**Background**

Car body shops spray primer, paint and varnish by hand, panel by panel, for hours a day. They need a gravity-feed paint spray gun: held in one hand, worked by compressed air, with the paint cup on top. It must reach into door frames and engine bays. After each job it is stripped and washed in solvent.

**Goals**

- Spray anything from a round spot to a wide fan, with the fan upright or flat.
- Let the painter set air, paint and fan width separately; the settings must stay put.
- One trigger starts the air before the paint and stops it after. No paint in the first third of the pull.
- The cup holds at least 500 ml, with the gun held level and the lid on.
- At most 25 N on the trigger at full pull, with a finger stroke of 20 mm or less.
- Empty mass no more than 750 g.

**Constraints**

- 50,000 guns a year.
- Air supply up to 3 bar, with no leak when the trigger is released.
- The trigger survives a 100 N squeeze at the finger.
- No more than 200 mm from front to back and 120 mm wide, cup and lid included.
- Paint makers specify a 1.4 mm orifice; hold it within 0.03 mm.
- The gun's air port is G1/4, and the gun comes ready for 20-series quick couplers. The shops' other cups have an M16 x 1.5 thread and must fit.
- It hangs from an 8 mm rail between coats.
- Paint and washing solvent reach everything in the paint path.
- The maker casts, turns and moulds small fittings. It cannot cast curved hollow passages, and its small cutters lose accuracy when they reach deep into a bore.

---

**What the gun has to carry**

Three loads follow from the brief. Air at 3 bar fills every air passage. On the air cap, 32.6 mm across, it pushes forward with at most 835 mm² × 0.3 MPa = 250 N. A full cup shifts the balance in the hand. The 100 N squeeze is the worst of them, because the trigger multiplies it on its way to the needle.

**Where the cup sits**

Paint has to enter just behind the nozzle, so the cup's axis meets the needle 7.5 mm behind the body's front face. An upright cup would hang its paint almost 80 mm ahead of the middle of the grip, and a 105 mm lid would reach past the air cap. Leaning the cup back 30° brings its middle to about 20 mm ahead of the same point. At 45° the same cup makes the gun 208 mm long, and it would have to lose some 70 ml to fit the 200 mm limit.

The width limit sets the cup's proportions. Lid, thread and walls add about 17 mm to the bore, so a squat 110 mm bore would need a 127 mm lid. A bore of 86 to 89 mm gives a 105 mm lid and about 630 ml to the brim. With 500 ml in a level gun, the sloping surface stays below the vent in the lid.

**One trigger, two valves**

An air valve built round the needle would save a bore. But the needle comes out at every wash, and it would need another sliding seal through that valve. The air valve therefore gets its own bore below, behind the trigger.

The trigger hangs from a pin 16 mm above the needle. A cross pin 16.4 mm from the pivot pulls the needle, a pad 42 mm below the pivot pushes the valve stem, and the finger pulls at about 70 mm. The stem touches the pad at rest, while the cross pin has 1.6 mm to go before it meets the collar on the needle. That gap puts air before paint.

As set, a pull of 11.5° moves the finger 14 mm and the cross pin 3.2 mm: 1.6 mm of gap, then 1.6 mm of lift. Paint starts halfway. The air valve has already lifted 1.4 mm after a sixth of the pull, so air flows well before the paint.

The valve spring's rate is 70,000 × 0.8⁴ / (8 × 6.2³ × 12.5) = 1.2 N/mm, so it pushes with about 22 N at the end of its travel. Air on the stem adds 1.5 N and the needle spring gives 19 N. The finger feels (24 × 42 + 19 × 16.4) / 70 = 19 N, plus friction.

**Taking the squeeze**

The needle's tail stops in the hollow fluid knob, which sets the paint flow and ends the stroke. A 100 N squeeze then puts (100 × 70 − 22 × 42) / 16.3 = 370 N on the cross pin. The needle passes through a 4.2 mm hole in this 6.9 mm pin, and bending there reaches about 1,500 N·mm / 6 mm³ = 250 MPa. The pin is bolt steel, hardened to 34 HRC. The trigger's arms are weakest at their notch: 4,000 N·mm / 36 mm³ = 110 MPa, while DC01 yields at 140 MPa or more.

**Air passages a drill can reach**

The body is 18 mm thick, with a 33 mm barrel. Zinc would cast well but has two and a half times the density of aluminium, in the gun's largest metal piece. The body is A356 aluminium. Its solid section is too thick for a pressure die, so it goes into a gravity die, with 1.5° of draft and a cored window for needle and cross pin.

Every air passage is a straight hole. The two slanted ones start inside the mouths of the air inlet and the air valve, so no drilled hole needs a blanking plug. The air screw throttles the whole supply in the grip. Past the valve, two 5.5 mm passages run forward: one always open, the other behind the fan screw's seat. O-ring drag holds both screws, a shoulder keeps each from blowing out of its bush, and a lock ring holds the fluid knob.

**Keeping two air streams apart in the head**

The open stream tears up the paint round the nozzle; the other feeds the horns that flatten the spray. A baffle of 6061 aluminium parts them. The nozzle's flange clamps the baffle and a 3 mm HDPE gasket to the body, and a dowel lines up the holes. The air cap seats on a cone on the same flange. Loosening its ring lets the cap turn, and the fan with it.

In a one-piece nozzle, the paint seat would lie about 43 mm down a 5.5 mm bore. A separate tip, pressed into the nozzle, brings that down to 12 mm, and seat and orifice are cut in one holding.

**Materials against paint and solvent**

Nozzle, tip and needle are stainless steel, and the needle is hardened. The needle's packing is PTFE. Cup, lid and strainer are PP. The NBR O-rings touch only air. The paint inlet and the cup's nut are chromed brass. The packing's screw is plain brass, and the chamber behind the nozzle is the body's own aluminium.

**Making 50,000 a year**

This volume pays for dies and moulds.

- **Cup:** moulded over its nut, with a tapered core and split slides for the lid's thread.
- **Lid, strainer, vent plug, gasket, valve cone:** injection moulded. The cone is moulded over its stem, the strainer over its mesh.
- **Trigger:** blanked and pressed from 2 mm drawing steel, then chromed.
- **Knobs, ring, bushes, cartridge, screws:** turned from C360 brass, most of them chromed. Fluted or hexagon bar saves milling.
- **Air cap, baffle, nozzle, tip, needle, air plug:** turned. The cap's horns are then milled and its jets drilled in a jig; the needle is ground. The tip's orifice is drilled, then reamed.
- **Pins:** cold headed, then grooved.
- **Springs:** coiled from stainless wire with closed ends.

O-rings, E-clips, dowel and filter mesh are bought.

**Order of assembly**

1. Screw the air plug and paint inlet into the body, then the air and fan valves as built units, all with sealant on their threads.
2. Drop in the valve spring and screw the air-valve cartridge home.
3. Fit the needle packing and its screw from the front, then dowel, gasket, baffle, and the nozzle with its tip.
4. Hang the trigger, pass both pins and clip them.
5. Fit the fluid bush, then needle, spring, and knob with lock ring.
6. Add cap and ring, strainer, cup, lid and vent plug.

**Check against the brief**

- **Capacity:** met. The cup holds about 630 ml to the brim, and 500 ml in a level gun stays below the vent. At the back it reaches the lid, whose seal is to be tested.
- **Size:** met, 180 mm long (limit 200) and 105 mm wide (limit 120).
- **Mass:** not shown. The estimate of about 725 g is only 3% under the 750 g limit, so the gun is still to be weighed and, if over, the body thinned. With a brass baffle the gun would come to 765 g, 2% over. In aluminium, the baffle's 7 cm³ weigh 7 × (8.5 − 2.7) = 41 g less. Its thread may wear sooner under the cap ring, and its face under the nozzle's flange, so both are to be tested.
- **Trigger force:** not shown. The calculated 19 N leaves 6 N below the limit for packing friction, which is to be tested; if it takes more, the valve spring must be softer.
- **Stroke:** met, 14 mm as set and 16.5 mm with the fluid knob backed right out, of 20 mm allowed.
- **Air before paint:** met. Paint starts at 50% of the pull as set, and at 43% with the knob backed out, both after the first third. That earlier start is the price of letting the knob open further.
- **100 N squeeze:** to be tested. The brass collar overlaps the hole in the cross pin by only 0.35 mm a side. The round pin touches it on two lines that short, where 370 N will dent brass, so the pin needs a flat there to spread the load.
- **3 bar without leaks:** to be tested on every gun.
- **Orifice:** met. A drill alone may leave it up to 0.06 mm over size, twice the limit. It is therefore drilled at 1.3 mm, which gives 1.36 mm at most, and then reamed to 1.4 mm H7, which is at most 0.01 mm over size. That costs one more tool.
- **Spot to fan, upright or flat:** the controls are there; the spray pattern is to be tested.
- **Settings that stay put:** to be tested.
- **Interfaces:** met as far as the brief goes, with G1/4 in the body, a 20-series plug and M16 x 1.5 on the paint inlet. That last thread is male; the buyer has yet to confirm that the shops' cups are female.
- **Rail:** the 8 mm rail fits the hook's mouth of about 10 mm, but safe hanging isn't shown. In a full cup the paint's middle lies some 75 mm above the rail, so the balance must be worked out, and the hook moved if the gun tips over.
- **Solvent:** to be tested, above all on the plating and on the bare brass and aluminium round the needle.

Two more weak spots remain. A fluid knob screwed hard shut drives the needle against the pressed-in tip with up to an estimated 1 kN. The fit's 8.3 mm of grip should hold about 1.4 kN, which is to be tested. Between plug and head, the air path narrows to an estimated 13.6 mm², and the cartridge's two side ports are only 3.5 mm each, so flow at low supply pressure is to be tested as well.

design.py (build123d, millimetres) builds the pieces and their assembly, and ends with product, the parts list, where each made piece names the folder of its shop programs. Its other words: bodies: what moves as one, the first standing still; joins: how the copies of a body hold; joints: a tree, each at 0 in the pose drawn; stops: copies that meet at the end of a range; followers: pushed along until they touch; springs: their two ends; order: each copy with the way it comes from, and how far; show: about six seconds of the product at work; stands: false if it is held, hung or bolted down; yearly: how many are made in a year; spec: the ratings, loads, sizes and flows of such a product; lead: screwed in along its way. Part 1 of 2:

FILE: design.py
"""Gravity-feed paint spray gun: 1.4 mm nozzle, 600 ml cup, 3 bar at most."""
from collections import namedtuple
from functools import cache
from itertools import pairwise
from math import cos, radians, sin, tan

from build123d import *


Thread = namedtuple("Thread", "d pitch core relief")
M6, M8, M10, M12 = Thread(6, 1, 5, 4.7), Thread(8, 1, 7, 6.7), Thread(10, 1, 9, 8.7), Thread(12, 1, 11, 10.7)
M16, M34 = Thread(16, 1.5, 14.5, 14), Thread(34, 1, 33, 32.7)  # M16 x 1.5 is a standard cup thread
G14 = Thread(13.16, 1.337, 11.8, 11.3)  # G1/4, ISO 228
PLAY, NECK, PUSH_FIT = 0.05, 1.5, 0.08  # running fit, width of a thread's relief, oversize of a plastic plug
LEAD_IN, HSS, POINT, FLAT = 60, 118, 140, 180  # angles of a countersink and of drills


def point(d, angle=HSS):
    """The length of a drill's point."""
    return round(d / 2 * tan(radians(90 - angle / 2)), 6)


def stud(thread, length, neck=NECK):
    """Profile of a threaded end that hangs from a shoulder at z = 0."""
    return [(thread.relief, -length), (thread.d, (thread.d - thread.relief) / 2 - length), (thread.d, -neck),
            (thread.relief, -neck), (thread.relief, 0)]


def relief(thread, z):
    """Profile of the relief from which a thread rises above a shoulder at z."""
    return [(thread.relief, z), (thread.relief, z + NECK), (thread.d, z + NECK)]


def groove(d, root, z, width):
    """Profile of a square groove that is centred at z."""
    return [(d, z - width / 2), (root, z - width / 2), (root, z + width / 2), (d, z + width / 2)]


# Body: x runs forward along the needle from the front face, z up from the needle. Outlines are (x, z, corner radius).
# Its solid section is too thick for a pressure die, so it is cast in a gravity die
HALF, HOOK_HALF, DRAFT, EDGE, BLEND = 9, 4, 1.5, 1.8, 1.5
BARREL_D, FOOT, SPUR_Z, RAKE, BACK_R, FRONT_R = 33, -125.5, -84, 15, 6, 4.5
GRIP_FRONT = [(-76, FOOT), (-66, SPUR_Z)]
HOOK = [(-40.5, 31, 13), (-71, 31, 2.5), (-73.5, 17.5, 2.2), (-67.5, 17.5, 2.2), (-66.5, 24, 2), (-51.5, 24, 5), (-53.5, 7, 9)]
FRAME = [(-20, -14.3), (-20, 10), (-30, 10), *HOOK, (-76.5, 7, 2.2), (-83, -17, 1.5), (-106.5, -17, 2.2), (-109.5, -33, 1.5),
         (-120, -38.5), (-120, FOOT), *GRIP_FRONT, (-79, SPUR_Z), (-65.5, -33.5, 2), (-52, -33.5, 2.2), (-46.5, -14.3, 1.5)]
GRIP_BACK = [(-113, -36.5), (-90.5, -42, 10), (-116.2, -131), (0, -131), (0, 40), (-113, 40)]
SPUR = [(-81, -86), (-44, -86), (-44, -83.5), (-77, -76, 4), (-76, -71), (-81, -71)]
SPUR_TIP = [(-85, -HALF), (-62, -HALF, 40), (-45.7, -6.5, 6), (-45.5, 0), (-40, 0), (-40, -12), (-85, -12)]  # x, y
HOOK_NECK = [(-HALF, 0), (-HALF, 8, 8), (-HOOK_HALF, 15, 12), (-HOOK_HALF, 35), (-12, 35), (-12, 0)]  # y, z
BARREL = [(24, -44), (BARREL_D, -34), (BARREL_D, 0)]  # diameter, x
SCALLOP = [(-46, -8.8), (-25.5, -8.8, 14), (-15.5, -19), (-46, -19)]  # x, y: the barrel's run-out into the flat side
SCALLOP_AXIS = Axis((0, 28, -3), (1, 0, 0))
RIB_TOP, RIB_PITCH, RIB_COUNT, RIB_GAP, RIB_DEPTH = -87.3, 3.9, 9, 2, 0.5
VEE, VEE_GAP = [(-93.2, RIB_TOP), (-94.4, -121), (-75.8, RIB_TOP)], 2.4
WINDOW_X, WINDOW = -42.2, (17.6, 11, 3)
PIVOT_X, PIVOT_Z, PIVOT_BOSS_D = -42.3, 16, 10
CUP_X, CUP_LEAN, CUP_BOSS, CUP_BOSS_D, PLUG_BOSS_D, FAN_BOSS_D = -7.5, 30, 26, 18, 17.5, 15.5
VALVE_X, VALVE_Z, REAR_X = -52, -26, -76.5
GUN = Pos(0, 0, 153.3)  # the air plug's tip is at the floor

# The body's ports. Each plane's Z points out along the bore; the pieces of a port are built in its plane.
HEAD = Plane((0, 0, 0), (0, 1, 0), (1, 0, 0))
VALVE = Plane((VALVE_X, 0, VALVE_Z), (0, 1, 0), (1, 0, 0))
REAR = Plane((REAR_X, 0, 0), (0, 1, 0), (-1, 0, 0))
CUP = Plane((CUP_X, 0, 0), (0, 1, 0), (-sin(radians(CUP_LEAN)), 0, cos(radians(CUP_LEAN)))).offset(CUP_BOSS)
PLUG = Plane((-106, 0, -127.8), (0, 1, 0), (-sin(radians(RAKE)), 0, -cos(radians(RAKE))))
AIR = Plane((-84.5, 0, FOOT + 0.5), (0, 1, 0), (0, 0, -1))
PIVOT = Plane((PIVOT_X, 0, PIVOT_Z), (1, 0, 0), (0, 1, 0))
FAN = Plane((-63, 21, -12), (1, 0, 0), (0, 1, 0))
# Two slanted holes are drilled through the mouths of ports, clear of their threads: the feed from the plug to the air
# screw, and the riser from the air valve to the fan valve's chamber
FEED = Plane(PLUG.location * Pos(0, -2.7) * Rot(21, 0, 0))
RISER = Plane(VALVE.location * Rot(0, 0, -15) * Pos(0, -1.8) * Rot(50, 0, 0))

# Bores as steps of (thread or diameter, depth from the port), with the drill's angle unless it is POINT
STUD, NOZZLE_STUD, INLET_STUD, PLUG_STUD, RUN_OUT = 12, 13, 14, 12, 1.5
PORT_R, PORT_SPREAD, PORT_D, HORN_R, HORN_D = 11, 25, 5.5, 12.5, 4
CENTRE_WAY, FAN_WAY = (Vector(0, -1).rotate(Axis.Z, turn) for turn in (PORT_SPREAD, -PORT_SPREAD))
DOWEL_AT, DOWEL_D, DOWEL_LENGTH, DOWEL_HOLE = Vector(0, PORT_R), 3, 10, (3.1, 3.6)  # ISO 2338; hole: diameter, depth
ROD_D, ROD_HOLE, ROD_CLEAR, GUIDE_D, PIVOT_D, CROSS_D = 2.5, 2.6, 3, 5, 5, 7
CHAMBER_FLOOR, PACKING_FLOOR, PACKING_LENGTH = 17.5, 28.5, 2.5
MOUTH_D, MOUTH_DEPTH, VALVE_STUD, VALVE_BORE, VALVE_DEPTH = 11, 9.2, 19.5, 8.5, 53
AIR_SEAT, FAN_SEAT = (7.5, 30), (5, FAN.origin.Y + 0.5)  # diameter, depth
SPOT_FACES = {"air valve": 14, "needle guide": 13, "air screw": 14.5}
BORES = {
    "paint chamber": (HEAD, [(11, NECK, FLAT), (M10, NOZZLE_STUD + RUN_OUT), (M10.core, CHAMBER_FLOOR),
                             (M8, PACKING_FLOOR - PACKING_LENGTH), (M8.core, PACKING_FLOOR, HSS), (ROD_CLEAR, 35)]),
    "centre air": (Plane(HEAD.location * Pos(CENTRE_WAY * PORT_R)), [(PORT_D, -FAN.origin.X)]),
    "fan air": (Plane(HEAD.location * Pos(FAN_WAY * PORT_R)), [(PORT_D, -FAN.origin.X)]),
    "dowel hole": (Plane(HEAD.location * Pos(DOWEL_AT)), [DOWEL_HOLE]),
    "air valve": (VALVE, [(MOUTH_D + 0.8, 0, LEAD_IN), (MOUTH_D, MOUTH_DEPTH - 0.6, FLAT), (MOUTH_D - 0.2, MOUTH_DEPTH, FLAT),
                          (M10, VALVE_STUD + RUN_OUT), (M10.core, VALVE_STUD + 2 * RUN_OUT), (VALVE_BORE, 36, FLAT),
                          (VALVE_BORE - 0.2, VALVE_DEPTH, FLAT)]),
    "needle guide": (REAR, [(M10, STUD + RUN_OUT), (M10.core, 16), (GUIDE_D, 27)]),
    "paint inlet": (CUP, [(M12, INLET_STUD + RUN_OUT), (M12.core, INLET_STUD + 2 * RUN_OUT, FLAT)]),
    "paint drop": (Plane(CUP.location * Pos(0, 2.7)), [(PORT_D, 20.5)]),
    "air inlet": (PLUG, [(G14, PLUG_STUD + 2.1), (G14.core, PLUG_STUD + 4.3)]),
    "air screw": (AIR, [(M10, STUD + RUN_OUT), (M10.core, AIR_SEAT[1], FLAT), (AIR_SEAT[0], 97.5)]),
    "fan screw": (FAN, [(M10, STUD + RUN_OUT), (M10.core, FAN_SEAT[1], FLAT), (FAN_SEAT[0], 26.5)]),
    "feed": (FEED, [(PORT_D, 36, HSS)]),
    "riser": (RISER, [(4.5, 19.5, FLAT)]),
    "pivot": (PIVOT.offset(HALF), [(PIVOT_D, 2 * HALF + 1), (PIVOT_D - 0.2, 2 * HALF + 1)]),
}

# Round pieces have profiles of (diameter, z) or (diameter, z, corner radius); those named _IN are the inside.
RING_FLUTES, FINE_FLUTES = (60, 1.1, 0.45), (36, 0.75, 0.3)  # count, width, depth
KNOB_FLUTES, LOCK_FLUTES = (12, 1.9, 0.5), (18, 1.3, 0.45)

# The nozzle's flange clamps baffle and gasket to the body, with no other stop. The gasket seals the air ports and the
# nozzle's shank; the baffle's two lands, faced in one cut, shut in the groove whose centre air passes through the
# flange, while horn air passes round it
GASKET, BAFFLE_FACE, SHANK_D, CHAMBER_D, NOZZLE_D, AIR_GROOVE = 3, 13, 10.5, 19, 21, (3, 5.5)  # groove: width, depth
CAP_BACK, CAP_FLANGE, CAP_FACE, NOZZLE_BORE, NOZZLE_FACE, TIP_SEAT, TIP_BACK = 16, 17.7, 32, 5.5, 27, 7, 18
NOZZLE_HEX, NOZZLE_HOLES = (11, CAP_FLANGE + 1), (8.1, 6, 1.8)  # across flats, from z; radius, count, diameter
GASKET_HOLES = [(Vector(), SHANK_D - PUSH_FIT), (DOWEL_AT, DOWEL_HOLE[0]), *[(way * 11.7, 5) for way in (CENTRE_WAY, FAN_WAY)]]
BAFFLE = [(M34.relief, GASKET), (M34.d, GASKET + 0.7), (M34.d, BAFFLE_FACE - 0.7), (M34.relief, BAFFLE_FACE)]
BAFFLE_BORE = SHANK_D + 2 * PLAY
BAFFLE_HOLES = [(Plane(port + (0, 0, GASKET), z_dir=(0, 0, -1)), d, depth) for port, d, depth in (
    (CENTRE_WAY * PORT_R, PORT_D, 7.3), (FAN_WAY * HORN_R, HORN_D, 11), (DOWEL_AT, *DOWEL_HOLE))]
CAP_SEAT = [(NOZZLE_D, CAP_BACK), (CHAMBER_D, CAP_FLANGE)]
NOZZLE = [*stud(M10, NOZZLE_STUD), (M10.d, 0), (SHANK_D, 0.5), (SHANK_D, BAFFLE_FACE), (NOZZLE_D, BAFFLE_FACE), *CAP_SEAT,
          (12.4, CAP_FLANGE), (12.4, 24.8), (8.6, NOZZLE_FACE)]
NOZZLE_IN = [(NOZZLE_BORE, -NOZZLE_STUD), (NOZZLE_BORE, TIP_BACK - 0.3), (TIP_SEAT, TIP_BACK - 0.3),
             (TIP_SEAT, NOZZLE_FACE - 0.2), (TIP_SEAT + 0.4, NOZZLE_FACE)]

# Seat and needle have the same cone, and the needle's blunter point ends flush with the orifice
# The nozzle's tip is pressed in, so that a short cutter reaches the seat. The orifice is drilled at 1.3 and reamed to H7
ORIFICE, THROAT, SEAT_MOUTH, SEAT_END, SEAT_FRONT, SEAT_ANGLE = 1.4, 5, 1.8, 1.5, 30.5, 10


def on_seat(d):
    return d, SEAT_FRONT - point(d - SEAT_END, 2 * SEAT_ANGLE)


PAINT_SEAT = [on_seat(SEAT_MOUTH), on_seat(SEAT_END)]
NEEDLE_CONE = [on_seat(ROD_D), on_seat(SEAT_END), (0.6, CAP_FACE)]
TIP = [(TIP_SEAT - 0.3, TIP_BACK), (TIP_SEAT + 0.04, TIP_BACK + 0.5), (TIP_SEAT + 0.04, NOZZLE_FACE), (7.8, NOZZLE_FACE),
       (7.8, 28), (2.6, 30.7), (2.6, CAP_FACE)]
TIP_IN = [(THROAT, TIP_BACK), (THROAT, PAINT_SEAT[0][1] - point(THROAT - SEAT_MOUTH)), *PAINT_SEAT,
          (ORIFICE, SEAT_FRONT + 0.2), (ORIFICE, CAP_FACE)]

# The ring clamps the air cap on the nozzle's cone.
HORN_TIP, HORN_WIDTH, CAP_SLOPE, SLOPE_TOP, CAP_TURN, JET_ANGLE, RING_BACK, RING_FRONT = 39.5, 6.5, 30, 31.6, -4, 55, 3.3, 19.6
CAP = [(32.6, CAP_BACK), (32.6, CAP_FLANGE), (31, CAP_FLANGE), (31, 22), (28.2, 38.7), (26.6, HORN_TIP)]
CAP_CHAMBER, CAP_THROAT, CAP_HOLE = [*CAP_SEAT, (CHAMBER_D, 23), (12, 28)], (12, 28.5), 3.6
CAP_MOUTH = [(14, CAP_FACE), (18, 35), (18, 36), (22.4, HORN_TIP)]
CAP_IN = [*CAP_CHAMBER, CAP_THROAT, (CAP_HOLE, CAP_FACE - 1), (CAP_HOLE, CAP_FACE), *CAP_MOUTH]
JETS = [(8, 33.5, JET_ANGLE, 1.8, 4.8), (10.1, 37.8, JET_ANGLE, 2.2, 2.4),  # radius, z, lean, diameter, depth
        (12.2, CAP_BACK, 180, 2.5, 20.6), (4, CAP_FACE, 0, 0.8, 3)]  # the horn's feed and the face jet
CAP_HOLES = [(Plane(side * Pos(r, 0, z) * Rot(0, -lean, 0)), d, depth)
             for side in PolarLocations(0, 2) for r, z, lean, d, depth in JETS]
RING = [(35.4, RING_BACK), (36.6, 3.9), (36.6, 5.5), (38, 6.2), (38, 15.2), (36.6, 15.9), (36.6, 18.2), (33.8, RING_FRONT)]
RING_IN = [(M34.d, RING_BACK), *groove(M34.d, M34.d + 0.2, CAP_FLANGE - 1, 2), (31.3, CAP_FLANGE), (31.3, RING_FRONT)]

# Needle and valve stem each run in a PTFE packing with coned ends, which a hollow screw presses into the drill's point
# and so onto the rod. The screw meets nothing else, and has a turn left to take up wear
NOSE, NOSE_LAND, PACKING_SCREW_LENGTH, PACKING_SCREW_BORE, SLOT = 1.7, 0.7, 9.5, 4.5, 1.5
NOSE_Z = PACKING_LENGTH + point(NOSE_LAND)


def packing_profile(thread):
    cone = [(d, -point(thread.core - d)) for d in (ROD_CLEAR, thread.core - PLAY)]
    return [*cone, *[(d, PACKING_LENGTH - z) for d, z in cone[::-1]]]


def nose(thread, z):
    """Profile of the plain end of a screw that presses a packing."""
    return [(thread.relief, z), (thread.relief, z + NOSE), (thread.d, z + NOSE + 0.7)]


def socket(thread, bore, z, end):
    """Profile of the hollow cone in that end, and of the screw's bore."""
    mouth = thread.core - NOSE_LAND
    return [(mouth, z), (bore, z + point(mouth - bore)), (bore, end)]


PACKING, STEM_PACKING = packing_profile(M8), packing_profile(M6)
PACKING_SCREW = [*nose(M8, 0), (M8.d, PACKING_SCREW_LENGTH - 0.7), (M8.relief, PACKING_SCREW_LENGTH)]
PACKING_SCREW_IN = socket(M8, PACKING_SCREW_BORE, 0, PACKING_SCREW_LENGTH)

# The hollow fluid knob screws into its bush and stops the needle's tail, which stands well out of the bush once the knob
# is off. The lock ring runs on the knob's thread and jams against the bush.
FLUID_BUSH_FLOOR, FLUID_BUSH_END, LOCK_FACE, KNOB_D = 1.5, 10, 15, 14.8
KNOB_TIP, KNOB_FACE, KNOB_FLOOR, KNOB_END = 3.7, 16.8, 24.5, 26.5
KNOB_BORE, FLUID_BUSH_KEY = 5.5, 6  # the bush's bore takes a 6 mm hexagon key
FLUID_BUSH = [*stud(M10, STUD), (11.8, 0), (11.8, 5), (12.5, 5.4), (12.5, FLUID_BUSH_END)]
FLUID_BUSH_IN = [*groove(M10.d, M10.d + 0.2, FLUID_BUSH_FLOOR + 1, 2)[1:], (M10.d, FLUID_BUSH_END)]
LOCK_RING = [(13.8, FLUID_BUSH_END), (KNOB_D, FLUID_BUSH_END + 0.5), (KNOB_D, LOCK_FACE - 0.4), (14, LOCK_FACE)]
LOCK_RING_IN = [(M10.d, FLUID_BUSH_END), (M10.d, LOCK_FACE)]
FLUID_KNOB = [*[(d, KNOB_FACE + z) for d, z in stud(M10, KNOB_FACE - KNOB_TIP)], (13.8, KNOB_FACE), (KNOB_D, KNOB_FACE + 0.5),
              *groove(KNOB_D, 13.6, 22.2, 0.7), (KNOB_D, 25.9), (13.6, KNOB_END)]
FLUID_KNOB_IN = [(KNOB_BORE, KNOB_TIP), (KNOB_BORE, KNOB_FLOOR)]

# The air valve's cone shuts the cartridge's rear mouth. Air leaves by the side ports in front of the thread, between an
# O-ring in the body's bore and another in its mouth. Cartridge and gland nut guide the stem
SEAT_D, SEAT_Z, CARTRIDGE_SEAL, MOUTH_SEAL, FLANGE_D, FLANGE, CARTRIDGE_END = 5.5, -26, -23.75, -1.5, 13.5, 2.5, 7.3
CONE_BACK, GLAND_FLOOR, GLAND_HEAD, GLAND_END, GLAND_AF, CARTRIDGE_AF = SEAT_Z - 2.5, -3, 8.8, 11.8, 8, 10
SIDE_PORT_D, SIDE_PORT_Z, LAND, MOUTH_LAND = 3.5, -7, VALVE_BORE - 2 * PLAY, MOUTH_D - 2 * PLAY
CARTRIDGE = [(LAND - 0.6, SEAT_Z), (LAND, SEAT_Z + 0.5), *groove(LAND, 6.85, CARTRIDGE_SEAL, 1.5), (LAND, -VALVE_STUD),
             *stud(M10, VALVE_STUD, MOUTH_DEPTH)[1:-1], (M10.relief, -3.3), (MOUTH_LAND, -3.3),
             *groove(MOUTH_LAND, 8.6, MOUTH_SEAL, 2), (MOUTH_LAND, 0), (FLANGE_D, 0), (FLANGE_D, FLANGE - 0.5),
             (FLANGE_D - 1, FLANGE), (11.2, FLANGE), (11.2, CARTRIDGE_END - 0.4), (CARTRIDGE_AF, CARTRIDGE_END)]
GLAND_THREAD = GLAND_FLOOR + PACKING_LENGTH
CARTRIDGE_IN = [(SEAT_D, SEAT_Z), (SEAT_D, SIDE_PORT_Z + 1), (ROD_HOLE, SIDE_PORT_Z + 1 + point(SEAT_D - ROD_HOLE)),
                (ROD_HOLE, GLAND_FLOOR - point(M6.core - ROD_HOLE)), (M6.core, GLAND_FLOOR), (M6.core, GLAND_THREAD),
                (M6.d, GLAND_THREAD), (M6.d, CARTRIDGE_END)]
GLAND = [*nose(M6, GLAND_FLOOR + NOSE_Z), (M6.d, GLAND_HEAD - NECK), (M6.relief, GLAND_HEAD - NECK), (M6.relief, GLAND_HEAD),
         (GLAND_AF, GLAND_HEAD), (9, GLAND_HEAD + 0.4), (9, GLAND_END - 0.4), (GLAND_AF, GLAND_END)]
GLAND_IN = socket(M6, ROD_HOLE, GLAND_FLOOR + NOSE_Z, GLAND_END)

# The air screw throttles all the air and the fan screw that of the horns; each is captive in its bush.
BUSH_STEP, BUSH_END, BUSH_AF, BUSH_BORE = -3, 4.5, 12, 7
SCREW_TRAVEL, SCREW_LAND, SCREW_SEAL, KNOB_SEAT, KNOB_TOP, SPIGOT_D = 3.5, BUSH_STEP - 3.5, BUSH_STEP - 1.75, 8.5, 17, 4
BUSH = [*stud(M10, STUD), (BUSH_AF, 0), (13.6, 0.5), (13.6, 4), (BUSH_AF, BUSH_END)]
BUSH_IN = [(7.6, -STUD), (BUSH_BORE, 0.8 - STUD), (BUSH_BORE, BUSH_STEP), (M6.d, BUSH_STEP), (M6.d, BUSH_END)]
AIR_KNOB = [(6.4, KNOB_SEAT), (6.4, 10.5), (11.5, 10.5), (12.5, 11), (12.5, 16.2), (10.9, KNOB_TOP)]
FAN_KNOB = [(13.6, KNOB_SEAT), (KNOB_D, 9.1), (KNOB_D, 16.2), (13.2, KNOB_TOP)]


def screw_profile(seat_d, seat_depth):
    """A throttle screw, fully open: cone, neck, O-ring groove, stop shoulder, thread and the knurled spigot for its knob."""
    z, land, spigot = SCREW_TRAVEL - seat_depth, BUSH_BORE - 2 * PLAY, SPIGOT_D + 0.04
    return [(seat_d - 3, z - 1.5), (seat_d + 0.8, z + 0.4), (seat_d + 0.8, z + 1.5), (5, z + 1.5), (5, SCREW_LAND),
            (land, SCREW_LAND), *groove(land, 5.4, SCREW_SEAL, 1.5), (land, BUSH_STEP), *relief(M6, BUSH_STEP),
            (M6.d, KNOB_SEAT - 0.7), (M6.relief, KNOB_SEAT), (spigot, KNOB_SEAT), (spigot, 15.8), (3.4, KNOB_TOP - 0.5)]


AIR_SCREW, FAN_SCREW = screw_profile(*AIR_SEAT), screw_profile(*FAN_SEAT)

# The air plug's nose mates with a 20-series (Asian pattern) quick coupler; its G1/4 stud has the length of ISO 1179.
PLUG_AF, PLUG_BORE, PLUG_END = 16, 7.5, 25
AIR_PLUG = [*stud(G14, PLUG_STUD), (PLUG_AF, 0), (PLUG_BOSS_D, 0.4), (PLUG_BOSS_D, 3.2), (PLUG_AF, 3.7), (13, 3.7), (13, 8.2),
            (10.2, 9.4), (10.2, 11.2), (13, 12.4), (13, 14), (11, 19), (11, 24.5), (10, PLUG_END)]

# The cup is moulded over the knurl of its nut and on through the nut's hole, under which it forms the ring that seals on
# the paint inlet.
INLET_TOP, INLET_AF, INLET_BORE, NUT_Z, NUT_TOP, NUT_AF, NUT_D, NECK_Z = 18.5, 16, 6.5, 8, 21, 20, 19.6, 12.5
COLLAR_Z, RIM_D, LID_D, LID_Z, LID_TOP, LID_BORE = 132, 97, 105, 131.5, 150, 99.5
CUP_TURN, LID_FLUTES = 30, (24, 22, 1.1)  # flutes: count, diameter, depth

STRAINER_BORE, STRAINER_Z, CUP_HOLE, NUT_HOLE, CUP_SEAL_TOP = 8.5, 9, 9, 11, INLET_TOP + 1.2
INLET = [*stud(M12, INLET_STUD), (17.6, 0), (17.6, 5), (16.6, 5.5), *relief(M16, 5.5), (M16.d, INLET_TOP - 1),
         (M16.relief, INLET_TOP)]

INLET_IN = [(INLET_BORE, -INLET_STUD), (INLET_BORE, STRAINER_Z), (STRAINER_BORE, STRAINER_Z),
            (STRAINER_BORE, INLET_TOP - 0.6), (CUP_HOLE, INLET_TOP)]
CUP_NUT = [(NUT_AF, NUT_Z), (22.4, 8.7), (22.4, NECK_Z), (NUT_D, NECK_Z), *groove(NUT_D, 18.2, 14.7, 1.5), (NUT_D, NUT_TOP)]
CUP_NUT_IN = [(M16.d, NUT_Z), *groove(M16.d, M16.d + 0.3, INLET_TOP - 1.25, 2.5), (M16.core, INLET_TOP),
              (M16.core, CUP_SEAL_TOP), (NUT_HOLE, CUP_SEAL_TOP), (NUT_HOLE, NUT_TOP)]

# Two turns of thread wedge the lid's lip into the cone of the cup's mouth, which centres and seals it. The ceiling stays
# clear of the rim, so that the lid draws down further on a wide cup
RIM_Z, CEILING, LIP_Z, CUP_MOUTH, LIP_TAPER = 146, LID_TOP - 2, 143, 93.8, 2 * tan(radians(10))
LID_LEAD, LID_TURNS, LID_THREAD_Z, LID_THREAD_HEIGHT, CREST, FLANK_SLOPE = 4, 2, 135.5, 1, 0.8, 0.5
FLANK_OFFSET = CREST + FLANK_SLOPE * (2 * LID_THREAD_HEIGHT - (LID_BORE - RIM_D) / 2)


def drafted(d, z, *radius):
    """A corner of one of the two threaded walls, which is d across at the lid's edge."""
    return d - 2 * (z - LID_Z) * tan(radians(DRAFT)), z, *radius


def lip_cone(z, *radius):
    return CUP_MOUTH + (z - RIM_Z) * LIP_TAPER, z, *radius


CUP_OUT = [(23.4, NECK_Z, 0.5), (24.4, 26, 22), (89.6, 52, 27), (92.4, COLLAR_Z, 1), drafted(RIM_D, COLLAR_Z, 1),
           drafted(RIM_D, RIM_Z)]
CUP_IN = [(CUP_HOLE, INLET_TOP), (CUP_HOLE + 0.1, NUT_TOP + 1.2, 0.8), (21.5, 23, 0.6), (26.5, 28.9, 18), (86.3, 52.8, 25.4),
          (89.2, 133.6, 0.7), (92.1, 133.6, 0.7), lip_cone(LIP_Z - 1.5), lip_cone(RIM_Z)]

# The vent plug is a taper push fit in a well on the lid. Paint that passes the hole in the well's floor lies round the
# plug's tube, whose mouth is in the middle of the well, and runs back when the cup is upright
WELL_D, WELL_FLOOR, WELL_TOP, WELL_TAPER, VENT_TIP, VENT_Z = 16, LID_TOP - 0.5, 158, 0.1, 154.5, 159.5
VENT_D, VENT_OFFSET, VENT_TOP = 1.2, 6, VENT_Z + 1.5
LID = [(LID_D, LID_Z), (LID_D - 1, LID_TOP, 1), (WELL_D + 2.8, LID_TOP, 1), (WELL_D + 2.5, WELL_TOP)]
LID_IN = [(LID_BORE, LID_Z), drafted(LID_BORE, CEILING, 0.8), lip_cone(CEILING, 0.4), lip_cone(LIP_Z, 0.3),
          (CUP_MOUTH - 2.9, LIP_Z), (CUP_MOUTH - 3.1, CEILING, 0.5)]
WELL = [(WELL_D - (WELL_TOP - WELL_FLOOR) * WELL_TAPER, WELL_FLOOR, 0.5), (WELL_D, WELL_TOP)]
VENT = [*[(WELL_D + PUSH_FIT + (z - WELL_TOP) * WELL_TAPER, z) for z in (VENT_TIP, VENT_Z)],
        (22, VENT_Z), (22, VENT_TOP, 0.5)]
VENT_IN = [(WELL_D - 1.9, VENT_TIP), (WELL_D - 2.1, VENT_Z, 0.5)]
VENT_TUBE = [(VENT_D + 2, VENT_TIP), (VENT_D + 2.6, VENT_Z)]
VENT_BORE = [(VENT_D, VENT_TIP), (VENT_D + 0.5, VENT_TOP)]

# The strainer is a cage that is moulded over a sleeve of 0.15 mm mesh. Three ribs spring its thin foot into the paint
# inlet, with a gap between them that is finer than the mesh, and it pulls out through the cup
STRAINER_TOP, STRAINER_BAR, STRAINER_RIB, STRAINER_FOOT = 46, 1.8, 1.5, STRAINER_BORE - 0.2
MESH, MESH_FROM, MESH_TO, MESH_HEM = 0.15, 23, 43, 1.5
STRAINER = [(STRAINER_FOOT - 0.2, STRAINER_Z), *[(STRAINER_BORE + 0.1, z) for z in (STRAINER_Z + 0.8, INLET_TOP - 0.5)],
            (STRAINER_FOOT - 0.2, INLET_TOP), (6.8, STRAINER_TOP, 0.5)]
STRAINER_IN, MESH_IN = ([(INLET_BORE + 0.3 - (z - STRAINER_Z) / 16, z) for z in ends]
                        for ends in ((STRAINER_Z, STRAINER_TOP - 1), (MESH_FROM - MESH_HEM, MESH_TO + MESH_HEM)))
MESH_OUT = [(d + 2 * MESH, z) for d, z in MESH_IN]

# The trigger, about its pivot: two arms, a web with the pad that meets the valve stem, and the finger's channel.
SHEET, ARM_HALF, ARM_WIDTH, ARM_LENGTH, ARM_LEAN, CROSS_DROP = 2, 11.4, 11, 31, 17.5, 16.4
SLACK, PULL, FULL_PULL = 1.9, 11.5, 13.5  # degrees forward, off the stem, and back
ARM = Plane(Rot(0, -ARM_LEAN, 0))  # its -Z runs down the arms
CROSS = Plane(Pos(ARM.z_dir * -CROSS_DROP) * PIVOT.location)
WEB_X, WEB_TOP, WEB_END, WEB_R = 6.2, -38.5, -49.5, 4
PAD_X, PAD_Z, PAD_WIDTH, PAD_LENGTH = 17.2, -34, 7, 18  # the pad is square to the stem at rest
NOTCH = [(9, -21), (1.8, -27, 5), (1.8, -34, 5), (4.5, WEB_TOP, 3), (9, WEB_TOP)]
FINGER = [(20.4, -50, 10, 10.3, 4.4), (20.3, -59, 4, 8.8, 5), (21.8, -70, 10, 8.1, 5.5), (24.8, -81, 25, 7.9, 5.5),
          (28.8, -87, 48, 7.7, 5.5), (38, -91, 75, 7.5, 5.5)]  # x, z, lean, half width, corner radius
FINGER_BACK = [(11.5, -61), (13.2, -72), (15.2, -81), (18.7, -88.5), (25.5, -92.7), (36.5, -90.5)]
CLIP_D, CLIP_OUT, CLIP, END_PLAY = 4, 9, 0.7, 0.2  # DIN 6799 size 4
CLIP_Z, CLIP_TURN, CROSS_TURN, PIN_END, NEEDLE_HOLE = -ARM_HALF - END_PLAY - CLIP, 80, -4, -14, 4.2


def pin_profile(hole):
    d, end, head, under = hole - 2 * PLAY, PIVOT_D - 2 * PLAY, hole + 3, ARM_HALF + END_PLAY
    return [(end - 0.8, PIN_END), (end, PIN_END + 0.4), (end, CLIP_Z - PLAY), (CLIP_D, CLIP_Z - PLAY), (CLIP_D, CLIP_Z + CLIP),
            (d, CLIP_Z + CLIP), (d, under), (head, under), (head, under + 1.3), (head - 1.4, under + 2)]


PIVOT_PIN, CROSS_PIN = pin_profile(PIVOT_D), pin_profile(CROSS_D)

# The stem touches the pad at rest, but the cross pin has free travel to the needle's collar: air starts first
FREE_TRAVEL, LIFT, COLLAR_LENGTH = 1.6, 1.6, 20
COLLAR = [(GUIDE_D - 2 * PLAY, 0), (GUIDE_D - 2 * PLAY, COLLAR_LENGTH)]
COLLAR_BACK = CROSS.origin.X - (CROSS_D / 2 - PLAY) - FREE_TRAVEL - COLLAR_LENGTH
NEEDLE_STOP = REAR_X - KNOB_FLOOR
# The collar slips over the rod, and is pressed onto a short seat until it meets the shoulder of the tail
TAIL_D, COLLAR_BORE, COLLAR_SEAT = 3, ROD_D + 0.03, ROD_D + 0.05
NEEDLE = [(TAIL_D - 0.6, NEEDLE_STOP + LIFT), (TAIL_D, NEEDLE_STOP + LIFT + 0.5), (TAIL_D, COLLAR_BACK),
          (COLLAR_SEAT, COLLAR_BACK), (COLLAR_SEAT, COLLAR_BACK + 5), (ROD_D, COLLAR_BACK + 6), *NEEDLE_CONE]
NEEDLE_SPRING = dict(wire=0.7, outer=5, active_coils=30, free_length=58, fitted_length=COLLAR_BACK - NEEDLE_STOP)


def stem_tip(pull):
    """Where the trigger's pad holds the stem's round tip."""
    lean, reach = radians(pull), PAD_X - SHEET - ROD_D / 2
    return PIVOT_X - VALVE_X + reach / cos(lean) - (PIVOT_Z - VALVE_Z) * tan(lean) + ROD_D / 2 - 0.02


# The knob as set ends the pull at PULL. Backed out, it lets the cone's tail meet the bore's floor at FULL_PULL
STEM_TIP, VALVE_TRAVEL = stem_tip(0), stem_tip(0) - stem_tip(FULL_PULL)
FULL_LIFT = CROSS_DROP * (sin(radians(ARM_LEAN)) - sin(radians(ARM_LEAN - FULL_PULL))) - FREE_TRAVEL
CONE = [(4.8, VALVE_TRAVEL - VALVE_DEPTH), (5.15, CONE_BACK), (7, CONE_BACK), (7, SEAT_Z - 0.75), (SEAT_D - 1, SEAT_Z + 0.5)]
STEM = [(ROD_D - 0.6, -41.5), (ROD_D, -41), *groove(ROD_D, 1.9, -38.5, 1.5), (ROD_D, STEM_TIP, 1.2)]
VALVE_SPRING = dict(wire=0.8, outer=7, active_coils=12.5, free_length=33.5, fitted_length=VALVE_DEPTH + CONE_BACK)


def threads(profile, *sizes, male=True):
    """The stretches of a profile that have these threads' diameters, as (thread, male, from z, to z)."""
    return [(size, male, z0, z1) for size in sizes for (d0, z0), (d1, z1) in pairwise(profile) if d0 == d1 == size.d]


THREADS = {
    "Baffle": threads(BAFFLE, M34), "Cap ring": threads(RING_IN, M34, male=False), "Nozzle": threads(NOZZLE, M10),
    "Packing screw": threads(PACKING_SCREW, M8), "Fluid bush": threads(FLUID_BUSH, M10) + threads(FLUID_BUSH_IN, M10, male=False),
    "Lock ring": threads(LOCK_RING_IN, M10, male=False), "Fluid knob": threads(FLUID_KNOB, M10),
    "Valve cartridge": threads(CARTRIDGE, M10) + threads(CARTRIDGE_IN, M6, male=False), "Gland nut": threads(GLAND, M6),
    "Screw bush": threads(BUSH, M10) + threads(BUSH_IN, M6, male=False),
    "Air screw": threads(AIR_SCREW, M6), "Fan screw": threads(FAN_SCREW, M6), "Air plug": threads(AIR_PLUG, G14),
    "Paint inlet": threads(INLET, M12, M16), "Cup nut": threads(CUP_NUT_IN, M16, male=False),
}


def outline(corners, plane=Plane.XZ):
    """A face through corners (u, v) or (u, v, radius)."""
    with BuildSketch(plane) as sketch:
        Polygon(*[corner[:2] for corner in corners], align=None)
        for u, v, radius in (corner for corner in corners if len(corner) == 3):
            fillet(near(sketch.vertices(), u, v, 0), radius)
    return sketch.sketch


def near(shapes, *spot):
    return shapes.sort_by_distance(spot)[0]


def spin(profile, mode=Mode.ADD, on=Plane.XY):
    """Revolves what lies between a profile and the plane's Z."""
    corners = [(0, profile[0][1]), *[(d / 2, *rest) for d, *rest in profile], (0, profile[-1][1])]
    revolve(on * outline(list(dict.fromkeys(corners))), Axis(on.origin, on.z_dir), mode=mode)


def drill(plane, d, depth, angle=HSS, mode=Mode.SUBTRACT):
    spin([(0, -depth - point(d, angle)), (d, -depth), (d, 1)], mode, plane)


def flats(across, start, end, count=6):
    with Locations((0, 0, start)), PolarLocations(across / 2, count, 90):
        Box(5, 2 * across, end - start, align=(Align.MIN, Align.CENTER, Align.MIN), mode=Mode.SUBTRACT)


def flute_corners(profile, count, width, depth):
    """The corners of straight flutes with 45 degree flanks in the profile's largest diameter."""
    r, floor = max(profile)[0] / 2, width / 2 - depth
    lip = Vector(r, width / 2).normalized() * r
    flute = [Vector(lip.X, -lip.Y), Vector(r - depth, -floor), Vector(r - depth, floor), lip]
    return [corner.rotate(Axis.Z, 360 * k / count) for k in range(count) for corner in flute]


def flutes(profile, *sizes):
    with BuildSketch() as section:
        Polygon(*flute_corners(profile, *sizes), align=None)
    extrude(section.sketch, profile[-1][1], mode=Mode.INTERSECT)


def slab(face, depth=HALF, angle=DRAFT):
    """The face drawn out from the body's parting plane, with draft."""
    with BuildPart() as part:
        extrude(face, depth, dir=(0, -1, 0))
        draft(part.faces().filter_by(Plane.XZ, reverse=True), Plane.XZ, angle)
    return part.part


def grip_back(depth, radius):
    """All that lies in front of the grip's rounded back."""
    with BuildPart() as part:
        add(slab(outline(GRIP_BACK), depth))
        fillet(part.faces().sort_by(Axis.Y)[0].edges().filter_by_position(Axis.X, -120, -90), radius)
    return part.part


@cache
def body_casting():
    """One half with its ribs and window, mirrored, and then the bosses."""
    with BuildPart() as frame:
        add(slab(outline(FRAME)))
        extrude(outline(HOOK_NECK, Plane.YZ), 100, both=True, mode=Mode.SUBTRACT)
        side = frame.faces().filter_by(lambda face: face.normal_at().Y < -0.5).edges()
        fillet([edge for edge in side if side.count(edge) == 1 and edge.center().Z > -80 and edge.center().X < -30.5], EDGE)
        fillet(near(frame.edges(), -70, -HALF, -105), FRONT_R)
        add(grip_back(HALF, BACK_R), mode=Mode.INTERSECT)
    with BuildPart() as spur:
        add(slab(outline(SPUR)))
        extrude(outline(SPUR_TIP, Plane.XY), 100, both=True, mode=Mode.SUBTRACT)
        fillet([near(spur.edges(), -55, -HALF, z) for z in (-80, -87)], 1.2)
    with BuildPart() as barrel:
        spin(BARREL, on=HEAD)
        revolve(outline(SCALLOP, Plane.XY.offset(SCALLOP_AXIS.position.Z)), SCALLOP_AXIS, mode=Mode.SUBTRACT)
        split(bisect_by=Plane.XZ)
    with BuildSketch(Plane.XZ) as pattern:
        with Locations(*[(-88, RIB_TOP - k * RIB_PITCH) for k in range(RIB_COUNT)]):
            Rectangle(60, RIB_GAP)
        Polygon(*VEE, (VEE[2][0], -80), (VEE[0][0], -80), align=None, mode=Mode.SUBTRACT)
        for top in VEE[::2]:
            SlotCenterPoint((Vector(top) + Vector(VEE[1])) / 2, top, VEE_GAP)
    with BuildPart() as grooves:
        add(slab(pattern.sketch, HALF + 1, -2))
        with BuildPart(mode=Mode.SUBTRACT) as floor:
            add(Pos(0.4, 0, 0) * slab(outline([(-130, FOOT), *GRIP_FRONT, (-130, SPUR_Z)]), HALF - RIB_DEPTH))
            fillet(near(floor.edges(), -70, -HALF, -105), FRONT_R + 2)
            add(Pos(-0.2, 0, 0) * grip_back(HALF - RIB_DEPTH, BACK_R + 1.5), mode=Mode.INTERSECT)
    with BuildSketch(Plane.XZ) as window, Locations((WINDOW_X, 0)):
        RectangleRounded(*WINDOW)
    with BuildPart() as body:
        add([frame.part, spur.part, barrel.part])
        add([grooves.part, slab(window.sketch, 2 * HALF, -2 * DRAFT)], mode=Mode.SUBTRACT)
        fillet([near(body.edges(), WINDOW_X, -HALF, -3), near(body.edges(), -95, -HALF, FOOT)], 0.8)
        mirror(about=Plane.XZ)
        spin([(PIVOT_BOSS_D - 1, -HALF), (PIVOT_BOSS_D, 0), (PIVOT_BOSS_D - 1, HALF)], on=PIVOT)
        fillet(body.edges(Select.NEW), BLEND)
        spin([(CUP_BOSS_D, -20), (CUP_BOSS_D, 0)], on=CUP)
        fillet(body.edges(Select.NEW), BLEND)
        spin([(PLUG_BOSS_D, -6), (PLUG_BOSS_D, 0)], on=PLUG)
        spin([(FAN_BOSS_D + 1, HALF - 0.5 - FAN.origin.Y), (FAN_BOSS_D, 0)], on=FAN)
        fillet(body.edges(Select.NEW), BLEND)
    return body.part


def make_body():
    with BuildPart() as bores:
        for name, d in SPOT_FACES.items():
            spin([(d, 0), (d, 6)], on=BORES[name][0])
        for plane, steps in BORES.values():
            for size, depth, *angle in steps:
                if isinstance(size, Thread):
                    drill(plane, size.d, depth, FLAT, Mode.ADD)
                else:
                    drill(plane, size, depth, *(angle or [POINT]), Mode.ADD)
    with BuildPart() as body:
        add(body_casting())
        add(bores.part, mode=Mode.SUBTRACT)
    return body.part


def make_head_gasket():
    with BuildPart() as gasket:
        with BuildSketch():
            Circle(BARREL_D / 2)
            for centre, d in GASKET_HOLES:
                with Locations(centre):
                    Circle(d / 2, mode=Mode.SUBTRACT)
        extrude(amount=GASKET)
    return gasket.part


def make_dowel():
    with BuildPart() as dowel:
        spin([(DOWEL_D, 0), (DOWEL_D, DOWEL_LENGTH)])
    return dowel.part


def make_baffle():
    width, depth = AIR_GROOVE
    with BuildPart() as baffle:
        spin(BAFFLE)
        Hole(BAFFLE_BORE / 2)
        with BuildSketch(Plane.XY.offset(BAFFLE_FACE)):
            Circle(CHAMBER_D / 2)
            Circle(CHAMBER_D / 2 - width, mode=Mode.SUBTRACT)
        extrude(amount=-depth, mode=Mode.SUBTRACT)
        for hole in BAFFLE_HOLES:
            drill(*hole)
    return baffle.part

def make_nozzle():
    radius, count, d = NOZZLE_HOLES
    with BuildPart() as nozzle:
        spin(NOZZLE)
        spin(NOZZLE_IN, Mode.SUBTRACT)
        flats(*NOZZLE_HEX, CAP_FACE)
        with PolarLocations(radius, count, 90):
            Hole(d / 2)
    return nozzle.part

def make_nozzle_tip():
    with BuildPart() as tip:
        spin(TIP)
        spin(TIP_IN, Mode.SUBTRACT)
    return tip.part


def make_air_cap():
    y, run = HORN_WIDTH / 2, 15
    slope = [(y, HORN_TIP + 1), (y, SLOPE_TOP), (y + run, SLOPE_TOP - run * tan(radians(CAP_SLOPE))), (y + run, HORN_TIP + 1)]
    with BuildPart() as cap:
        spin(CAP)
        spin(CAP_IN, Mode.SUBTRACT)
        for side in PolarLocations(0, 2).locations:
            extrude(side * outline(slope, Plane.YZ), 20, both=True, mode=Mode.SUBTRACT)
        for plane, d, depth in CAP_HOLES:
            drill(plane, d, depth)
    return cap.part


def make_cap_ring():
    with BuildPart() as ring:
        spin(RING)
        spin(RING_IN, Mode.SUBTRACT)
        flutes(RING, *RING_FLUTES)
    return ring.part


def make_needle():
    with BuildPart() as needle:
        spin(NEEDLE)
    return needle.part


def make_needle_collar():
    with BuildPart() as collar:
        spin(COLLAR)
        Hole(COLLAR_BORE / 2)
    return collar.part


def make_packing(profile=PACKING):
    with BuildPart() as packing:
        spin(profile)
        Hole(ROD_D / 2)
    return packing.part


def make_stem_packing():
    return make_packing(STEM_PACKING)


def make_packing_screw():
    with BuildPart() as screw:
        spin(PACKING_SCREW)
        spin(PACKING_SCREW_IN, Mode.SUBTRACT)
        with Locations((0, 0, PACKING_SCREW_LENGTH)):
            Box(20, SLOT, 2 * SLOT, mode=Mode.SUBTRACT)
    return screw.part


def make_fluid_bush():
    with BuildPart() as bush:
        spin(FLUID_BUSH)
        spin(FLUID_BUSH_IN, Mode.SUBTRACT)
        with BuildSketch():
            RegularPolygon(FLUID_BUSH_KEY / 2 + PLAY, 6, major_radius=False)
        extrude(amount=STUD, both=True, mode=Mode.SUBTRACT)
    return bush.part


def make_lock_ring():
    with BuildPart() as ring:
        spin(LOCK_RING)
        spin(LOCK_RING_IN, Mode.SUBTRACT)
        flutes(LOCK_RING, *LOCK_FLUTES)
    return ring.part


def make_fluid_knob():
    with BuildPart() as knob:
        spin(FLUID_KNOB)
        spin(FLUID_KNOB_IN, Mode.SUBTRACT)
        flutes(FLUID_KNOB, *KNOB_FLUTES)
    return knob.part


def make_valve_cartridge():
    with BuildPart() as cartridge:
        spin(CARTRIDGE)
        spin(CARTRIDGE_IN, Mode.SUBTRACT)
        flats(CARTRIDGE_AF, FLANGE, CARTRIDGE_END)
        with Locations(Pos(0, 0, SIDE_PORT_Z) * Rot(90, 0, 0)):
            Hole(SIDE_PORT_D / 2)
    return cartridge.part


def make_gland_nut():
    with BuildPart() as nut:
        spin(GLAND)
        spin(GLAND_IN, Mode.SUBTRACT)
        flats(GLAND_AF, 0, GLAND_END)
    return nut.part


def make_valve_stem():
    with BuildPart() as stem:
        spin(STEM)
    return stem.part


def make_valve_cone():
    with BuildPart() as cone:
        spin(CONE)
        add(make_valve_stem(), mode=Mode.SUBTRACT)
    return cone.part


def make_screw_bush():
    with BuildPart() as bush:
        spin(BUSH)
        spin(BUSH_IN, Mode.SUBTRACT)
        flats(BUSH_AF, 0, BUSH_END)
    return bush.part


def make_air_screw():
    with BuildPart() as screw:
        spin(AIR_SCREW)
    return screw.part


def make_fan_screw():
    with BuildPart() as screw:
        spin(FAN_SCREW)
    return screw.part


def make_air_knob(profile=AIR_KNOB):
    with BuildPart() as knob:
        spin(profile)
        Hole(SPIGOT_D / 2)
        flutes(profile, *FINE_FLUTES)
    return knob.part


def make_fan_knob():
    return make_air_knob(FAN_KNOB)


def make_air_plug():
    with BuildPart() as plug:
        spin(AIR_PLUG)
        Hole(PLUG_BORE / 2)
        flats(PLUG_AF, 0, PLUG_END)
    return plug.part


def make_paint_inlet():
    with BuildPart() as inlet:
        spin(INLET)
        spin(INLET_IN, Mode.SUBTRACT)
        flats(INLET_AF, 0, NUT_Z - 2, 2)
    return inlet.part


def make_cup_nut():
    with BuildPart() as nut:
        spin(CUP_NUT)
        spin(CUP_NUT_IN, Mode.SUBTRACT)
        flats(NUT_AF, NUT_Z, NUT_TOP)
    return nut.part


def make_strainer_mesh():  # of the weave, only the threads that run along the windows are drawn
    with BuildPart() as mesh:
        spin(MESH_OUT)
        spin(MESH_IN, Mode.SUBTRACT)
        with Locations((0, 0, (MESH_FROM + MESH_TO) / 2)), PolarLocations(0, 21, -60, 120, endpoint=True):
            Box(STRAINER_BORE, MESH, MESH_TO - MESH_FROM, mode=Mode.SUBTRACT)
    return mesh.part


def make_strainer():
    bar, length = STRAINER_BAR / 2, (MESH_TO - MESH_FROM - MESH_HEM) / 2
    window = outline([(bar, 0, 0.5), (STRAINER_BORE, -0.3), (STRAINER_BORE, length + 0.3), (bar, length, 0.5)])
    with BuildPart() as strainer:
        spin(STRAINER)
        with BuildSketch():
            Circle(STRAINER_FOOT / 2)
            with PolarLocations(STRAINER_FOOT / 2, 3, 90):
                Rectangle(1, STRAINER_RIB)
        extrude(amount=STRAINER_TOP, mode=Mode.INTERSECT)
        spin(STRAINER_IN, Mode.SUBTRACT)
        spin(MESH_OUT, Mode.SUBTRACT)
        for side in PolarLocations(0, 2).locations:
            for z in (MESH_FROM, MESH_TO - length):
                extrude(side * Pos(0, 0, z) * window, STRAINER_BORE, both=True, mode=Mode.SUBTRACT)
    return strainer.part


def lid_thread(wall_d, way, z):
    """The moulded trapezoidal thread, standing out of a wall outward (way 1) or inward (way -1)."""
    root, crest = (drafted(wall_d, z)[0] / 2 + height * way for height in (-0.2, LID_THREAD_HEIGHT))
    foot = CREST / 2 + FLANK_SLOPE * abs(crest - root)
    section = outline([(root, z - foot), (crest, z - CREST / 2), (crest, z + CREST / 2), (root, z + foot)])
    sweep(section, Edge.make_helix(LID_LEAD, LID_TURNS * LID_LEAD, root, center=(0, 0, z), angle=-DRAFT), is_frenet=True)


def make_cup():
    with BuildPart() as cup:
        spin(CUP_OUT)
        spin(CUP_NUT, Mode.SUBTRACT)
        spin(CUP_NUT_IN[-4:])
        spin(CUP_IN, Mode.SUBTRACT)
        lid_thread(RIM_D, 1, LID_THREAD_Z)
    return cup.part


def make_lid():
    count, d, depth = LID_FLUTES
    with BuildPart() as lid:
        spin(LID)
        with Locations((0, 0, LID_Z)), PolarLocations((LID_D + d) / 2 - depth, count, 5):
            Cylinder(d / 2, 40, rotation=(0, -DRAFT, 0), mode=Mode.SUBTRACT)
        spin(LID_IN, Mode.SUBTRACT)
        spin(WELL, Mode.SUBTRACT)
        with Locations((0, VENT_OFFSET, WELL_FLOOR)):
            Hole(VENT_D / 2)
        lid_thread(LID_BORE, -1, LID_THREAD_Z - FLANK_OFFSET)
    return lid.part


def make_vent_plug():
    with BuildPart() as plug:
        spin(VENT)
        spin(VENT_IN, Mode.SUBTRACT)
        spin(VENT_TUBE)
        spin(VENT_BORE, Mode.SUBTRACT)
    return plug.part


@cache
def trigger_form(inset):
    """The solid that the trigger's outer face wraps (inset 0), or its inner face (inset SHEET)."""
    knee = ARM.from_local_coords((WEB_X, 0, WEB_END))
    sections = []
    for x, z, lean, half, radius in [(knee.X, knee.Z, ARM_LEAN, ARM_HALF, WEB_R), *FINGER]:
        half, radius = half - inset, radius - inset
        corners = [(-18, -half), (-inset, -half, radius), (-inset, half, radius), (-18, half)]
        sections.append(outline(corners, Plane(Pos(x, 0, z) * Rot(0, -lean, 0))))
    with BuildPart() as form:
        loft(sections)
        extrude(sections[0], 19, dir=ARM.z_dir)
        with BuildSketch(Plane.YZ.offset(PAD_X - inset)), Locations((0, PAD_Z)):
            RectangleRounded(PAD_WIDTH + 0.8 * inset, PAD_LENGTH + 0.8 * inset, 2 + 0.4 * inset)
        extrude(amount=4.5, taper=-45, mode=Mode.SUBTRACT)
    return form.part


def make_trigger():
    r = ARM_WIDTH / 2
    side = Plane(ARM.location * Plane.XZ.location)
    heel, lip = ARM.from_local_coords((-r, 0, WEB_END + 2)), ARM.from_local_coords((-r, 0, 10))
    with BuildPart() as trigger:
        add(trigger_form(0))
        add(trigger_form(SHEET), mode=Mode.SUBTRACT)
        with BuildSketch(Plane.XZ):
            with BuildLine():
                Spline((heel.X, heel.Z), *FINGER_BACK, tangents=[(-ARM.z_dir.X, -ARM.z_dir.Z), (1, 0.5)])
                Polyline(FINGER_BACK[-1], (45, -80), (45, lip.Z), (lip.X, lip.Z), (heel.X, heel.Z))
            make_face()
        extrude(amount=15, both=True, mode=Mode.INTERSECT)
        with BuildSketch(side.offset(ARM_HALF - SHEET), side.offset(-ARM_HALF)):
            Circle(r)
            Rectangle(ARM_WIDTH, ARM_LENGTH, align=(Align.CENTER, Align.MAX))
            for drop, d in ((0, PIVOT_D), (CROSS_DROP, CROSS_D)):
                with Locations((0, -drop)):
                    Circle(d / 2, mode=Mode.SUBTRACT)
        extrude(amount=SHEET)
        extrude(outline(NOTCH, side), 15, both=True, mode=Mode.SUBTRACT)
    return trigger.part


def make_pivot_pin():
    with BuildPart() as pin:
        spin(PIVOT_PIN)
    return pin.part


def make_cross_pin():
    with BuildPart() as pin:
        spin(CROSS_PIN)
        with Locations(Plane.YZ):
            Hole(NEEDLE_HOLE / 2)
    return pin.part


def make_e_clip():
    with BuildPart() as clip:
        with BuildSketch():
            Circle(CLIP_OUT / 2)
            Circle(CLIP_D / 2, mode=Mode.SUBTRACT)
            Polygon((0, -1.5), (5, -2.2), (5, 2.2), (0, 1.5), align=None, mode=Mode.SUBTRACT)
            with Locations((-0.8, 1.8), (-0.8, -1.8)):
                Circle(1.2, mode=Mode.SUBTRACT)
        extrude(amount=CLIP)
    return clip.part


def make_o_ring(bore, cord):
    with BuildPart() as ring:
        Torus((bore + cord) / 2, cord / 2)
    return ring.part


def make_spring(wire, outer, fitted_length, **_):  # the coils are drawn as a tube
    with BuildPart() as spring:
        spin([(outer, 0), (outer, fitted_length)])
        Hole(outer / 2 - wire)
    return spring.part


def place(plane, z=0, turn=0):
    return GUN * plane.location * Location((0, 0, z), (0, 0, turn))

if __name__ == "__main__":
    bush, screw_seal, e_clip = make_screw_bush(), make_o_ring(5, 1), make_e_clip()
    assembly = Compound(children=[
        GUN * make_body(),  # Body-1
        place(HEAD) * make_head_gasket(),  # Head gasket-1
        place(HEAD, (GASKET - DOWEL_LENGTH) / 2) * Pos(DOWEL_AT) * make_dowel(),  # Dowel-1
        place(HEAD) * make_baffle(),  # Baffle-1
        place(HEAD) * make_nozzle(),  # Nozzle-1
        place(HEAD) * make_nozzle_tip(),  # Nozzle tip-1
        place(HEAD, 0, CAP_TURN) * make_air_cap(),  # Air cap-1
        place(HEAD) * make_cap_ring(),  # Cap ring-1
        place(HEAD) * make_needle(),  # Needle-1
        place(HEAD, COLLAR_BACK) * make_needle_collar(),  # Needle collar-1
        place(HEAD, NEEDLE_STOP) * make_spring(**NEEDLE_SPRING),  # Needle spring-1
        place(HEAD, -PACKING_FLOOR) * make_packing(),  # Packing-1
        place(HEAD, NOSE_Z - PACKING_FLOOR) * make_packing_screw(),  # Packing screw-1
        place(REAR) * make_fluid_bush(),  # Fluid bush-1
        place(REAR, 0, 15) * make_lock_ring(),  # Lock ring-1
        place(REAR) * make_fluid_knob(),  # Fluid knob-1
        place(VALVE) * make_valve_cartridge(),  # Valve cartridge-1
        place(VALVE, CARTRIDGE_SEAL) * make_o_ring(6.5, 1),  # Cartridge O-ring-1
        place(VALVE, MOUTH_SEAL) * make_o_ring(8.5, 1.5),  # Mouth O-ring-1
        place(VALVE, GLAND_FLOOR) * make_stem_packing(),  # Stem packing-1
        place(VALVE) * make_gland_nut(),  # Gland nut-1
        place(VALVE) * make_valve_stem(),  # Valve stem-1
        place(VALVE) * make_valve_cone(),  # Valve cone-1
        place(VALVE, -VALVE_DEPTH) * make_spring(**VALVE_SPRING),  # Valve spring-1
        *[place(port) * bush for port in (AIR, FAN)],  # Screw bush
        *[place(port, SCREW_SEAL) * screw_seal for port in (AIR, FAN)],  # Screw O-ring
        place(AIR) * make_air_screw(),  # Air screw-1
        place(AIR) * make_air_knob(),  # Air knob-1
        place(FAN) * make_fan_screw(),  # Fan screw-1
        place(FAN) * make_fan_knob(),  # Fan knob-1
        place(PLUG) * make_air_plug(),  # Air plug-1
        place(CUP) * make_paint_inlet(),  # Paint inlet-1
        place(CUP) * make_strainer(),  # Strainer-1
        place(CUP) * make_strainer_mesh(),  # Strainer mesh-1
        place(CUP, 0, CUP_TURN) * make_cup_nut(),  # Cup nut-1
        place(CUP, 0, CUP_TURN) * make_cup(),  # Cup-1
        place(CUP, 0, CUP_TURN) * make_lid(),  # Lid-1
        place(CUP) * make_vent_plug(),  # Vent plug-1
        GUN * Pos(PIVOT.origin) * make_trigger(),  # Trigger-1
        place(PIVOT) * make_pivot_pin(),  # Pivot pin-1
        place(CROSS, 0, CROSS_TURN) * make_cross_pin(),  # Cross pin-1
        place(PIVOT, CLIP_Z) * e_clip,  # E-clip-1
        place(CROSS, CLIP_Z, CLIP_TURN) * e_clip,  # E-clip-2
    ])


def at(plane, z=0):
    return list(place(plane, z).position)
